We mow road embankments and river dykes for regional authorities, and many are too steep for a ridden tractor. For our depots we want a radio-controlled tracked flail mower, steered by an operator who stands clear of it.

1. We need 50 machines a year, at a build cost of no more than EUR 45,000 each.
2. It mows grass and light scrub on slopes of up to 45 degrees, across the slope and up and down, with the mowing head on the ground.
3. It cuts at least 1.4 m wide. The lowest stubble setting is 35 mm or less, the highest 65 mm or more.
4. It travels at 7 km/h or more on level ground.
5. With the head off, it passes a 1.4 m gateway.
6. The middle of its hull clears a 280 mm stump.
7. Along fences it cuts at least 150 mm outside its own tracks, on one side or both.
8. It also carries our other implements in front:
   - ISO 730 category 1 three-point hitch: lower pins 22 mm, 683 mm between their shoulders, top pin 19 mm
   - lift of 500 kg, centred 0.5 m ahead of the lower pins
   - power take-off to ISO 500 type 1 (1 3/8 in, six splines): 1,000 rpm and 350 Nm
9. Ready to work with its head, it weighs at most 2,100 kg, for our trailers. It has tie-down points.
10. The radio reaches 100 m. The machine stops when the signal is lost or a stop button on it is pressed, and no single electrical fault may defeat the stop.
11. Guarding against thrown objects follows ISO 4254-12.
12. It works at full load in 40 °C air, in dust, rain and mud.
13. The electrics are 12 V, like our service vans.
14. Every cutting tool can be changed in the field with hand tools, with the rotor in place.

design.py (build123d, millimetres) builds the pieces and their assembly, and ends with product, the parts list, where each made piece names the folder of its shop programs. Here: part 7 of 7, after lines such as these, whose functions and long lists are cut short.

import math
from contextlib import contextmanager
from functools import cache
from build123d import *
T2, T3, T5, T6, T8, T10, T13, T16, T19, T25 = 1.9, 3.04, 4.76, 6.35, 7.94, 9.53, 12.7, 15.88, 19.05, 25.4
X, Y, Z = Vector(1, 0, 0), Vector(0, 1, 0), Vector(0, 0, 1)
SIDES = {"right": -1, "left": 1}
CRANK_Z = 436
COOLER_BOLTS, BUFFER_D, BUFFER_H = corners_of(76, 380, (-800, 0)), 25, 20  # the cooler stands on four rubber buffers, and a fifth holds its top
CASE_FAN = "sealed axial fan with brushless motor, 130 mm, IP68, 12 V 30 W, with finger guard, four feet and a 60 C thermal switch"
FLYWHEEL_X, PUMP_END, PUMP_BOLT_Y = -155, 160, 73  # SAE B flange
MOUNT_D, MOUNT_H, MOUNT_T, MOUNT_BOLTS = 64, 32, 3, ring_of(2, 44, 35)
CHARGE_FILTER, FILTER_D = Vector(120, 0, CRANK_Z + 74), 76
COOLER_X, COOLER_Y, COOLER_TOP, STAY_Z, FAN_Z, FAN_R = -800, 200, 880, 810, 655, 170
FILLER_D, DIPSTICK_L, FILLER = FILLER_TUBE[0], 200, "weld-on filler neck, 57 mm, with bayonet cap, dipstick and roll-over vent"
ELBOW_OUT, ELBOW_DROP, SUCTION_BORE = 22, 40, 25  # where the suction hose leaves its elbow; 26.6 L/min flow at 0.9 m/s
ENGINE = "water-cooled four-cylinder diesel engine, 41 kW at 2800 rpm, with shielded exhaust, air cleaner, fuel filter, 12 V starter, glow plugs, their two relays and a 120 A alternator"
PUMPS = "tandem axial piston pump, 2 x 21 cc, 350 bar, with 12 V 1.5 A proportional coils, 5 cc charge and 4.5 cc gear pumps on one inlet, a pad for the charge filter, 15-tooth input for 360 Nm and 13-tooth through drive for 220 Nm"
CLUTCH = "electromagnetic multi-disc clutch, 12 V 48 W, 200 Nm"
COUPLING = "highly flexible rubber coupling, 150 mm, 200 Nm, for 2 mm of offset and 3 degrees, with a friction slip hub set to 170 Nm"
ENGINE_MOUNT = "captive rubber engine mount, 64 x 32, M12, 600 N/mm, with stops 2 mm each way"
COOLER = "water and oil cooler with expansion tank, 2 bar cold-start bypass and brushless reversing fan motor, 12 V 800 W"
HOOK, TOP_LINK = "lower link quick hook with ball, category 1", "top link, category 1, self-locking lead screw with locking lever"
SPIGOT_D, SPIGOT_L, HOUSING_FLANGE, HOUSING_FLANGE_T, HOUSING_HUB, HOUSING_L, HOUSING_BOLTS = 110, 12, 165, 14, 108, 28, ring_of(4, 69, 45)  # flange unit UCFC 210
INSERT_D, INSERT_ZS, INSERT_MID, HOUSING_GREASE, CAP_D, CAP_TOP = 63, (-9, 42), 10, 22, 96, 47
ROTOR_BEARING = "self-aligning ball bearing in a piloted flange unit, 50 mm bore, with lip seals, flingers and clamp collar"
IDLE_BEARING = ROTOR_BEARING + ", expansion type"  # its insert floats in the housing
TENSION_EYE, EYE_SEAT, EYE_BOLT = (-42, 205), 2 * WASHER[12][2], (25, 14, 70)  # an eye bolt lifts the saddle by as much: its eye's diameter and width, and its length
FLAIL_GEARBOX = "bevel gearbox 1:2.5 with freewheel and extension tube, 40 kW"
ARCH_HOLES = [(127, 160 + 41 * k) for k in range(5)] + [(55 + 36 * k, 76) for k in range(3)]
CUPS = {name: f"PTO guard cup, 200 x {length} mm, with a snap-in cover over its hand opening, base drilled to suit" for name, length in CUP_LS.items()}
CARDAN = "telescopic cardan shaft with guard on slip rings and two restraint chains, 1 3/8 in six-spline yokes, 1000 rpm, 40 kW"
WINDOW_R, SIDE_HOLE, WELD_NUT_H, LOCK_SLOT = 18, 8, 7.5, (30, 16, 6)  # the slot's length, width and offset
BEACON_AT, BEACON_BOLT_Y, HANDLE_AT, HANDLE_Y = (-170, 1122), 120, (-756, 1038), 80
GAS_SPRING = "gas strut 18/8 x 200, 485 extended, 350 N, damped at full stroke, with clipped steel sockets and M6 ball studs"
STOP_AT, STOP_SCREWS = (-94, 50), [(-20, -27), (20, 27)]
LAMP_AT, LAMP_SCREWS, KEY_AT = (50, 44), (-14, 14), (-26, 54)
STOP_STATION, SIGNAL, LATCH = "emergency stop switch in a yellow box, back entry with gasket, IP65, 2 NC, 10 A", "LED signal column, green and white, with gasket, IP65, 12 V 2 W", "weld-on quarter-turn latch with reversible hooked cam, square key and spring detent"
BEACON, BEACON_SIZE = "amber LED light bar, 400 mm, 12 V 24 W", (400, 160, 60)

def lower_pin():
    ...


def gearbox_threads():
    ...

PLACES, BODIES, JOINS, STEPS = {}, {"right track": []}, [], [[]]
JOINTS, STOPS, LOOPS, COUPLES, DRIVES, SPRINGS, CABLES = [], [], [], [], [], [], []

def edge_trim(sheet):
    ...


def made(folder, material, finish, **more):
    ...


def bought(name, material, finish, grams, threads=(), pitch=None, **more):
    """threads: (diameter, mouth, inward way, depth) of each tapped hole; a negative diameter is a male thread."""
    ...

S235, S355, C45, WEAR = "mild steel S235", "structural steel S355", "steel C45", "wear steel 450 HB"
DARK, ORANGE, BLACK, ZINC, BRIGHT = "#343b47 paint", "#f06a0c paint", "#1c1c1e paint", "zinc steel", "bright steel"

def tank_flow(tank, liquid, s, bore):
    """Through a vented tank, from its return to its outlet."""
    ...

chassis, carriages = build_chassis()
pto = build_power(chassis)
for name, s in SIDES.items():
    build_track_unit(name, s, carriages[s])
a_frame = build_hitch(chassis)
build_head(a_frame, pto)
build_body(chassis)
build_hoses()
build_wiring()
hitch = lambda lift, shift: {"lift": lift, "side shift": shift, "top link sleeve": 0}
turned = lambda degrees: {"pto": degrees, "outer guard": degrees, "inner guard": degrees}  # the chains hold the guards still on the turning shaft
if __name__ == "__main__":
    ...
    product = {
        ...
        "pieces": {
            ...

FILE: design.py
            "Case half": made("case_half", "aluminium 6061-T6", "aluminium"),
            "Pinion shaft": made("pinion_shaft", "alloy steel 42CrMo4", BRIGHT),
            "PTO shaft": made("pto_shaft", "alloy steel 42CrMo4", BRIGHT),
            "PTO gear": made("pto_gear", "alloy steel 42CrMo4", BRIGHT),
            "Key 10x8x32": bought("parallel key DIN6885 A 10 x 8 x 32, steel C45", C45, BRIGHT, 19),
            "Key 8x7x32": bought("parallel key DIN6885 A 8 x 7 x 32, steel C45", C45, BRIGHT, 13),
            "Dowel": {"bought": "ISO2338 8x24"},
            "Shaft seal 35x52": bought("rotary shaft seal 35 x 52 x 7, type A, fkm", "rubber FKM", "black rubber", 14),
            "Shaft seal 25x40": bought("rotary shaft seal 25 x 40 x 7, type A, fkm", "rubber FKM", "black rubber", 9),
            "Sealing cap 52": bought("sealing end cap 52 x 7, fkm on steel", "rubber FKM", "black rubber", 22),
            "Sealing cap 40": bought("sealing end cap 40 x 7, fkm on steel", "rubber FKM", "black rubber", 14),
            "Oil plug": bought("socket screw plug M10, with thread sealant", "steel", ZINC, 5, [(-10, (0, 0, 0), -Z, 10)]),
            "Breather": bought("filler plug with breather, M10", "brass", "brass", 16, [(-10, (0, 0, 0), -Z, 10)]),
            "PTO shield": bought(CUPS["shield"], "HDPE", "black plastic", 350),
            "PTO shield cover": bought(CUPS["shield"], "HDPE", "black plastic", 45),
            "Gearbox fan frame": bought(CASE_FAN, "PA6-GF30", "black plastic", 620),
            "Gearbox fan": bought(CASE_FAN, "PA6-GF30", "black plastic", 90),
            "Clutch field": bought(CLUTCH, "steel", "blackened steel", 4400),
            "Clutch rotor": bought(CLUTCH, "steel", BRIGHT, 4400),
            "Coupling flange": bought(COUPLING, "steel", BRIGHT, 1050),
            "Coupling rubber": bought(COUPLING, "rubber NR", "black rubber", 520),
            "Slip hub": bought(COUPLING, "steel", "blackened steel", 1050),
            "Clutch guard": made("clutch_guard", S235, DARK),
            "Clutch guard flange": made("clutch_guard_flange", S235, DARK),
            "Clutch guard lid": made("clutch_guard_lid", S235, DARK),
            "Valve block": bought("hydraulic valve block: six 4/3 proportional sections with lock valves, float on the lift, brake valve, 180 bar relief, CAN drivers, 12 V 4.5 A", "cast iron", "#2c4f86 paint", 14000),
            "Oil filter": bought("spin-on hydraulic filter with head, 76 x 122 can, 10 micron, 45 L/min, 1.7 bar bypass", "steel", "#d8d8d2 paint", 1400),
            "Charge filter": bought("spin-on charge pressure filter, 76 x 100, M20 x 1.5, 10 micron, 35 bar, 25 L/min", "steel", "#d8d8d2 paint", 550, [(20, (0, 0, 0), Z, 16)], pitch=1.5),
            "Mount base": bought(ENGINE_MOUNT, "steel", ZINC, 100),
            "Mount rubber": bought(ENGINE_MOUNT, "rubber NR", "black rubber", 65),
            "Mount core": bought(ENGINE_MOUNT, "steel", ZINC, 140, [(12, (0, 0, MOUNT_H), -Z, 20)]),
            "Engine shim": bought("pack of slotted alignment shims, 50 x 50 with a 13 mm slot, 2 mm in all", "stainless steel 304", "stainless steel", 33),
            "Engine block": bought(ENGINE, "cast iron", "#3d5566 paint", 152000, [(12, (FLYWHEEL_X, s * PUMP_BOLT_Y, CRANK_Z), -X, 21) for s in (-1, 1)]),
            "Crankshaft": bought(ENGINE, "steel", BRIGHT, 34000),
            "Starter": bought(ENGINE, "steel", BLACK, 4200),
            "Alternator": bought(ENGINE, "aluminium", "aluminium", 5200),
            "Silencer": bought(ENGINE, "stainless steel 304", "stainless steel", 5200),
            "Air cleaner": bought(ENGINE, "PP", "black plastic", 1800),
            "Intake boot": bought("air intake bellows with sealing face and band clip, for a 60 mm pipe", "rubber EPDM", "black rubber", 70, flexible=True),
            "Pump case": bought(PUMPS, "cast iron", BLACK, 30000, [(-20, CHARGE_FILTER, Z, 14)], pitch=1.5),
            "Pump shaft": bought(PUMPS, "steel", BRIGHT, 2300),
            "Cooler": bought(COOLER, "aluminium", BLACK, 14500, [(8, (COOLER_X, -COOLER_Y, STAY_Z), Y, 11)]),
            "Fan": bought(COOLER, "PA6-GF30", "#d9d4c4 plastic", 600),
            "Rubber buffer": bought("rubber-metal buffer 25 x 20, M8 stud and M8 thread", "steel and rubber NR", "black rubber", 28, [(-8, (0, 0, 0), -Z, 8), (8, (0, 0, BUFFER_H), -Z, 11)]),
            "Oil tank shell": made("oil_tank_shell", S235, BLACK),
            "Oil tank side": made("oil_tank_side", S235, BLACK),
            "Fuel tank shell": made("fuel_tank_shell", S235, BLACK),
            "Fuel tank side": made("fuel_tank_side", S235, BLACK),
            "Tank end": made("tank_end", S235, BLACK),
            "Tank baffle": made("tank_baffle", S235, BRIGHT),
            "Oil tank union": made("oil_tank_union", S355, BLACK),
            "Suction elbow": bought("adjustable 90 degree elbow, M33 x 2 stud with O-ring and 125 micron strainer, to a 1 inch hose", "steel", ZINC, 420, [(-33, (0, 0, 0), -Z, 16)]),
            "Drain plug": bought("hexagon screw plug DIN 910, M14 x 1.5, with sealing ring", "steel", ZINC, 30, [(-14, (0, 0, 0), -Z, 12)]),
            "Fuel tank union": made("fuel_tank_union", S355, BLACK),
            "Filler neck": bought(FILLER, "steel", BLACK, 100),
            "Filler cap": bought(FILLER, "PA6", "#b02018 plastic", 70),
            "Pivot bush": made("pivot_bush", "phosphor bronze", "bronze"),
            "Low rail": made("low_rail", S355, "#4a4d52 paint"),
            "Lower arm": made("lower_arm", S355, DARK),
            "Tower plate": made("tower_plate", S355, DARK),
            "Arm tie": made("arm_tie", S355, DARK),
            "Top rail": made("top_rail", S355, DARK),
            "Rail cap": made("rail_cap", S235, DARK),
            "Shift anchor": made("shift_anchor", S355, DARK),
            "Shift lug": made("shift_lug", S355, DARK),
            "Pivot pin": made("pivot_pin", S355, ZINC),
            "Pivot flag": made("pivot_flag", S355, ZINC),
            "Low slider": made("low_slider", S355, DARK),
            "Top slider": made("top_slider", S355, DARK),
            "Low liner": made("low_liner", "acetal (POM)", "black plastic"),
            "Top liner": made("top_liner", "acetal (POM)", "black plastic"),
            "Hook shoe": made("hook_shoe", S355, DARK),
            "Right strut ear": made("strut_ear", S355, DARK),
            "Left strut ear": made("strut_ear", S355, DARK),
            "Top bracket": made("top_bracket", S355, DARK),
            "Strut": made("strut", S355, DARK),
            "Strut foot": made("strut_foot", S355, DARK),
            "Quick hook": bought(HOOK, "forged steel", "#2e2c2a paint", 3300),
            "Hook ball": bought(HOOK, "steel", ZINC, 270),
            "Lower link pin": made("lower_link_pin", "alloy steel 42CrMo4", ZINC),
            "Top link pin": made("top_link_pin", "alloy steel 42CrMo4", ZINC),
            "Lower pin clip": bought("spring wire clip, R-shaped, 4 mm, for a 22 mm pin", "spring steel", ZINC, 19, flexible=True),
            "Top pin clip": bought("spring wire clip, R-shaped, 4 mm, for a 19 mm pin", "spring steel", ZINC, 18, flexible=True),
            "Top link rear eye": bought(TOP_LINK, "steel", "blackened steel", 850),
            "Top link sleeve": bought(TOP_LINK, "steel", "#4a3c38 paint", 1450),
            "Top link front eye": bought(TOP_LINK, "steel", "blackened steel", 750),
            "Shell half": made("shell_half", S355, ORANGE),
            "Right end plate": made("right_end_plate", S355, ORANGE),
            "Left end plate": made("left_end_plate", S355, ORANGE),
            "Right top channel": made("right_top_channel", S355, ORANGE),
            "Middle top channel": made("middle_top_channel", S355, ORANGE),
            "Left top channel": made("left_top_channel", S355, ORANGE),
            "Cross bar": made("cross_bar", S355, ORANGE),
            "Counter blade": made("counter_blade", S355, ORANGE),
            "Cheek": made("cheek", S355, ORANGE),
            "Gearbox bracket": made("gearbox_bracket", S355, ORANGE),
            "Rotor tube": made("rotor_tube", S355, BLACK),
            "Idle stub": made("idle_stub", S355, BRIGHT),
            "Driven stub": made("driven_stub", S355, BRIGHT),
            "Hammer lug": made("hammer_lug", S355, BLACK),
            "Hammer": made("hammer", "alloy steel 42CrMo4", "blackened steel"),
            "Hammer bush": made("hammer_bush", "alloy steel 42CrMo4", "blackened steel"),
            "Rotor housing": bought(ROTOR_BEARING, "cast iron", ORANGE, 2500, [(6, (0, HOUSING_HUB / 2, HOUSING_GREASE), -Y, 5.6)]),
            "Bearing insert": bought(ROTOR_BEARING, "bearing steel 100Cr6", BRIGHT, 570),
            "Idle housing": bought(IDLE_BEARING, "cast iron", ORANGE, 2500, [(6, (0, HOUSING_HUB / 2, HOUSING_GREASE), -Y, 5.6)]),
            "Idle insert": bought(IDLE_BEARING, "bearing steel 100Cr6", BRIGHT, 570),
            "Bearing cap": bought("pressed steel end cap for a 50 mm flange bearing unit", "steel", "#4a3423 paint", 160),
            "Guard ring": made("guard_ring", S355, ORANGE),
            "Ring face": made("ring_face", S235, ORANGE),
            "Roller tube": made("roller_tube", S355, BLACK),
            "Roller hub": made("roller_hub", S355, BLACK),
            "Roller stub": made("roller_stub", S355, BRIGHT),
            "Roller bracket": made("roller_bracket", S355, BLACK),
            "Roller shim": made("roller_shim", S235, ZINC),
            "Skid": made("skid", WEAR, ORANGE),
            "Flap": made("flap", "rubber", "#23482f rubber"),
            "Flap strip": made("flap_strip", S235, ZINC),
            "Apron": made("apron", S355, ORANGE),
            "Curtain": made("curtain", "rubber", "black rubber"),
            "Saddle plate": made("saddle_plate", S355, ORANGE),
            "Saddle bar": made("saddle_bar", S355, ORANGE),
            "Gearbox housing": bought(FLAIL_GEARBOX, "cast iron", ORANGE, 16500, gearbox_threads()),
            "Gearbox input": bought(FLAIL_GEARBOX, "steel", BRIGHT, 1400),
            "Gearbox output": bought(FLAIL_GEARBOX, "steel", BRIGHT, 6500),
            "Guard cup": bought(CUPS["cup"], "HDPE", "#d9b24a plastic", 310),
            "Guard cup cover": bought(CUPS["cup"], "HDPE", "#8a8a84 plastic", 45),
            "Belt plate": made("belt_plate", S355, ORANGE),
            "Nut plate": made("nut_plate", S355, ZINC),
            "Jack lug": made("jack_lug", S355, ORANGE),
            "Tension lug": made("tension_lug", S355, ORANGE),
            "Eye bolt": bought("eye bolt DIN 444 B, M12 x 70", "steel", ORANGE, 85, [(-12, (0, 0, EYE_BOLT[2]), -Z, 50)]),
            "Guard post": made("guard_post", S355, ZINC),
            "Rotor pulley": bought("V-belt pulley SPB 140, four grooves, with taper-lock clamp bush 2517 for 35 mm", "cast iron", "blackened steel", 5200),
            "Gearbox pulley": bought("V-belt pulley SPB 180, four grooves, with taper-lock clamp bush 2517 for 35 mm", "cast iron", "blackened steel", 8900),
            "Shaft washer": made("shaft_washer", S355, ZINC),
            "V-belt": bought("cogged wedge V-belt XPB 1120, 16.3 x 13", "rubber", "black rubber", 205, flexible=True),
            "Guard band": made("guard_band", S235, ORANGE),
            "Guard face": made("guard_face", S235, ORANGE),
            "Arch": made("arch", S235, ORANGE),
            "Arch plate": made("arch_plate", S355, ORANGE),
            "Pin boss": made("pin_boss", S355, ORANGE),
            "Pin sleeve": made("pin_sleeve", S355, ORANGE),
            "Foot cheek": made("foot_cheek", S355, ORANGE),
            "Foot cap": made("foot_cap", S355, ORANGE),
            "Arch gusset": made("arch_gusset", S355, ORANGE),
            "Mast plate": made("mast_plate", S355, ORANGE),
            "Mast gusset": made("mast_gusset", S355, ORANGE),
            "Manual canister": bought("canister for the operator's manual, 90 mm", "HDPE", "black plastic", 220, [(10, (a, 0, b), -Y, 15) for a, b in ARCH_HOLES[2:4]]),
            "Cardan yoke": bought(CARDAN, "forged steel", BLACK, 1300),
            "Cardan cross": bought(CARDAN, "hardened steel", BRIGHT, 550),
            "Cardan outer half": bought(CARDAN, "steel", BLACK, 2900),
            "Cardan inner half": bought(CARDAN, "steel", BLACK, 2700),
            "Cardan outer guard": bought(CARDAN, "HDPE", "#c9a227 plastic", 330),
            "Cardan inner guard": bought(CARDAN, "HDPE", "#c9a227 plastic", 280),
            "Nose cover": made("nose_cover", "aluminium 5052-H32", "aluminium"),
            "Deck": made("deck", S235, DARK),
            "Deck trim": edge_trim(T5),
            "Deck shoulder": made("deck_shoulder", S235, DARK),
            "Deck hatch": made("deck_hatch", S235, BLACK),
            "Battery": bought("lead-acid starter battery, 12 V 74 Ah, size L3", "PP", "black plastic", 17500),
            "Battery strap": made("battery_strap", S235, ZINC),
            "Fuse box": bought("battery isolator 12 V 250 A with bolt-down fuses and an earth stud", "PA6-GF30", "#a8241c plastic", 520),
            "Portal top": made("portal_top", S235, DARK),
            "Right upper post": made("right_upper_post", S235, DARK),
            "Left upper post": made("left_upper_post", S235, DARK),
            "Post knee": made("post_knee", S235, DARK),
            "Lower post": made("lower_post", S235, DARK),
            "Post insert": made("post_insert", S355, DARK),
            "Bulkhead": made("bulkhead", S235, DARK),
            "Roof grommet": bought("cable grommet for a 20 mm hole in 2 mm sheet", "rubber", "black rubber", 3, flexible=True),
            "Grommet": bought("cable grommet for a 20 mm hole in 3 mm sheet", "rubber", "black rubber", 3, flexible=True),
            "Control box": made("control_box", "PA12", "#c9c9c2 plastic"),
            "Box gasket": made("box_gasket", "foam", "black rubber"),
            "Box lid": made("box_lid", "PA12", "#c9c9c2 plastic"),
            "Sealing washer": bought("sealing washer M6, 16 mm, steel with bonded EPDM", "steel", ZINC, 2),
            "Cable gland": {"bought": "GLAND M16"},
            "Weld nut": bought("flanged hexagon weld nut with pilot, M6", "steel", BLACK, 6, [(6, (0, 0, -0.8), Z, WELD_NUT_H + 0.8)]),
            "Gland nut": bought("lock nut for cable glands, M16 x 1.5", "PA6", "grey plastic", 1, [(16, (0, 0, 0), Z, 4)], pitch=1.5),
            "Key switch nut": bought("panel nut, M20 x 1.5", "brass", "chrome", 6, [(20, (0, 0, 0), Z, 4)], pitch=1.5),
            "Stop station": bought(STOP_STATION, "ABS", "yellow plastic", 125, [(4, (*point, 0), Z, 9) for point in STOP_SCREWS]),
            "Stop button": bought(STOP_STATION, "PA6", "red plastic", 14),
            "Green lamp": bought(SIGNAL, "PC", "#4fd65a plastic", 70, [(4, (0, v, 0), -X, 9) for v in LAMP_SCREWS]),
            "White lamp": bought(SIGNAL, "PC", "#e8e4d8 plastic", 40),
            "Key switch": bought("key switch, off - on - start, sealed, IP65, 12 V 10 A, M20", "zinc", "chrome", 60, [(-20, (0, 0, 0), -Z, 12)], pitch=1.5),
            "Receiver": bought("radio receiver, 2.4 GHz, 150 m, CAN, with two independent stop channels, a relay contact each, 12 V 2 W", "ABS", "black plastic", 180),
            "Controller board": made("controller_board", "FR4", "green"),
            "Tapping screw 4.2x13": {"bought": "TAPPING 4.2x13"},
            "Tapping screw 4.2x16": {"bought": "TAPPING 4.2x16"},
            "Tapping screw 2.9x9.5": {"bought": "TAPPING 2.9x9.5"},
            "Roof": made("roof", S235, "#59616e paint"),
            "Hood rib": made("hood_rib", S235, DARK),
            "Duct half": made("duct_half", S235, DARK),
            "Exhaust stack": made("exhaust_stack", S235, "#5b4238 paint"),
            "Intake stack": made("intake_stack", S235, "#3a2c2a paint"),
            "Rain cap": bought("air intake rain cap with band clip, for a 70 mm pipe", "PP", "black plastic", 60),
            "Hood screen": made("hood_screen", S235, "#33261f paint"),
            "Hinge boss": made("hinge_boss", S355, DARK),
            "Hinge bush": made("hinge_bush", "phosphor bronze", "bronze"),
            "Stud pad": made("stud_pad", S355, DARK),
            "Spring anchor": made("spring_anchor", S355, DARK),
            "Ball stud": bought(GAS_SPRING, "zinc steel", ZINC, 9.2, [(-6, (0, 0, 0), -Z, 12.5)]),
            "Gas spring tube": bought(GAS_SPRING, S235, BLACK, 150),
            "Gas spring rod": bought(GAS_SPRING, "steel", "chrome", 107),
            "Latch case": bought(LATCH, "steel", BLACK, 45),
            "Latch cam": bought(LATCH, "steel", "blackened steel", 38),
            "Left latch cam": bought(LATCH, "steel", "blackened steel", 38),
            "Right hood side": made("right_hood_side", "ASA", "#f57c00 plastic"),
            "Left hood side": made("left_hood_side", "ASA", "#f57c00 plastic"),
            "Beacon base": bought(BEACON, "aluminium", BLACK, 1300, [(8, (s * BEACON_BOLT_Y, 0, 0), Z, 12) for s in (-1, 1)]),
            "Beacon lens": bought(BEACON, "PC", "#ffa21a plastic", 700),
            "Handle": bought("bridge handle, 160 mm, M8", "PA6-GF30", "black plastic", 110, [(8, (s * HANDLE_Y, 0, 0), Z, 12) for s in (-1, 1)]),
            "Button screw M6x10": {"bought": "ISO7380 M6x10"},
            "Button screw M6x16": {"bought": "ISO7380 M6x16"},
            "Button screw M6x20": {"bought": "ISO7380 M6x20"},
            "Button screw M8x10": {"bought": "ISO7380 M8x10"},
            "Button screw M8x12": {"bought": "ISO7380 M8x12"},
            "Button screw M8x14": {"bought": "ISO7380 M8x14"},
            "Button screw M8x16": {"bought": "ISO7380 M8x16"},
            "Button screw M8x25": {"bought": "ISO7380 M8x25"},
            "Button screw M8x30": {"bought": "ISO7380 M8x30"},
            "Cap screw M12x30": {"bought": "ISO4762 M12x30"},
            "Cap screw M12x35": {"bought": "ISO4762 M12x35"},
            "Cap screw M12x40": {"bought": "ISO4762 M12x40"},
            "Cap screw M16x35": {"bought": "ISO4762 M16x35"},
            "Cap screw M4x12": {"bought": "ISO4762 M4x12"},
            "Cap screw M8x110": {"bought": "ISO4762 M8x110"},
            "Cap screw M8x16": {"bought": "ISO4762 M8x16"},
            "Cap screw M8x20": {"bought": "ISO4762 M8x20"},
            "Cap screw M8x30": {"bought": "ISO4762 M8x30"},
            "Hex bolt M10x20": {"bought": "ISO4017 M10x20"},
            "Hex bolt M10x25": {"bought": "ISO4017 M10x25"},
            "Hex bolt M10x30": {"bought": "ISO4017 M10x30"},
            "Hex bolt M12x25": {"bought": "ISO4017 M12x25"},
            "Hex bolt M12x30": {"bought": "ISO4017 M12x30"},
            "Hex bolt M12x35": {"bought": "ISO4017 M12x35"},
            "Hex bolt M12x40": {"bought": "ISO4017 M12x40"},
            "Hex bolt M12x55": {"bought": "ISO4017 M12x55"},
            "Hex bolt M16x30": {"bought": "ISO4017 M16x30"},
            "Hex bolt M16x35": {"bought": "ISO4017 M16x35"},
            "Hex bolt M16x40": {"bought": "ISO4017 M16x40"},
            "Hex bolt M16x45": {"bought": "ISO4017 M16x45"},
            "Hex bolt M16x80": {"bought": "ISO4017 M16x80"},
            "Hex bolt M6x20": {"bought": "ISO4017 M6x20"},
            "Hex bolt M8x12": {"bought": "ISO4017 M8x12"},
            "Hex bolt M8x16": {"bought": "ISO4017 M8x16"},
            "Hex bolt M8x20": {"bought": "ISO4017 M8x20"},
            "Lock nut M10": {"bought": "ISO7040 M10"},
            "Lock nut M12": {"bought": "ISO7040 M12"},
            "Lock nut M16": {"bought": "ISO7040 M16"},
            "Lock nut M6": {"bought": "ISO7040 M6"},
            "Lock nut M8": {"bought": "ISO7040 M8"},
            "Nut M12": {"bought": "ISO4032 M12"},
            "Nut M20": {"bought": "ISO4032 M20"},
            "Washer M10": {"bought": "ISO7089 M10"},
            "Washer M12": {"bought": "ISO7089 M12"},
            "Washer M6": {"bought": "ISO7089 M6"},
            "Washer M8": {"bought": "ISO7089 M8"},
            "Wide washer M12": bought("plain washer ISO 7093 M12, 13 x 37 x 3", "steel", ZINC, 22),
        },
        "bodies": BODIES,
        "joins": JOINS,
        "joints": JOINTS,
        "stops": STOPS,
        "loops": LOOPS,
        "couples": COUPLES,
        "springs": SPRINGS,
        "drives": DRIVES,
        # Supply: one 12 V rail from the 74 Ah battery and the 120 A alternator, through the isolator and fuse box. Cables of 35 mm2 from the minus post go to the
        # engine block, which a slack strap joins to the chassis, and to the fuse box's earth stud, where fans and controller return.
        #   starter, 250 A for seconds, and glow plugs, 40 A: 35 mm2 from the isolator, and a relay for each on the engine
        #   alternator, 120 A, 150 A fuse: its own 35 mm2 cable to the fuse box, led low and clear of the exhaust manifold
        #   fan motor, 67 A, 80 A fuse: two cores of 25 mm2 along the fuel tank, clear of the engine; the board sets its way and speed through the supply loom
        #   and a two-core lead that goes on from the fuse box to the fan
        #   gearbox fan, 2.5 A, 5 A fuse: own two-core lead; its thermal switch runs it while the case is over 60 C
        #   controller board, 25 A fuse: supply loom to J5, three cores each way
        #   valve block, 3 x 1.5 A at a time (six sections for the cylinders, and the valve that releases both track brakes): its own drivers on CAN, loom to J1
        #   pump coils, 4 x 1.5 A, two at a time (track motors), and PTO clutch, 4 A: transistors on the board, loom to J2. The clutch's current rises
        #   over 3 s, which starts the rotor with under 60 N m, so the slip hub slips only in a jam
        #   fuel solenoid and throttle, 1 A each, the coils of the start and glow relays, and the senders for speed, oil pressure and coolant: loom to J3
        #   light bar, 2 A: lead to J4, with a loop at the hood's hinge. Stop button J6, signal lamps J7, key switch J8, radio receiver J9 with its two stop contacts
        #   Relays K1 and K2, 30 A each, stand in series and feed all that hangs on J1 to J4, 19 A at most at 14.4 V: when either opens, the pumps centre, the
        #   brakes close, the cylinders lock, the engine stops and the starter is dead. The coil of each runs through one contact of the stop button and one of the receiver's, which open when the radio falls silent or its stop button is pressed.
        #   The controller reads both channels and what passes each relay, tries them in turn before a start, and drops both when the radio falls silent.
        #   It preheats and starts the engine on an order from the transmitter or the key
        "cables": CABLES,
        "order": STEPS[0],
        "tools": [{"on": "Quick hook-1", "at": (lower_pin()[0], 0, lower_pin()[1]), "payload_kg": 200}],  # with the 300 kg head, the 500 that the hitch lifts
        "spec": {
            "grams": 1830000,
            "volts": 12,
            "flows": [tank_flow("oil", "hydraulic oil", -1, SUCTION_BORE), tank_flow("fuel", "diesel fuel", 1, 6)],
            "loads": [{"joint": "pto", "newton_metres": 350}, *({"joint": f"{name} sprocket", "newton_metres": 1400} for name in SIDES)],
        },
        "show": [
            {"light": True, "seconds": 0.3},
            {"move": {**hitch(-21.5, 0), "right width": 240, "left width": 240}, "seconds": 1.5},
            {"move": {**hitch(-21.5, -200), "right sprocket": 540, "left sprocket": 540, **turned(720), "fan": 1440, "gearbox fan": 1440}, "seconds": 2.5, "steady": True},
            {"move": {**hitch(0, 0), "right height": 150, "left height": 150, **turned(1080)}, "seconds": 1.5},
            {"move": {**hitch(0, 0), "right height": 0, "left height": 0, "right width": 0, "left width": 0}, "seconds": 1.2},
        ],
    }
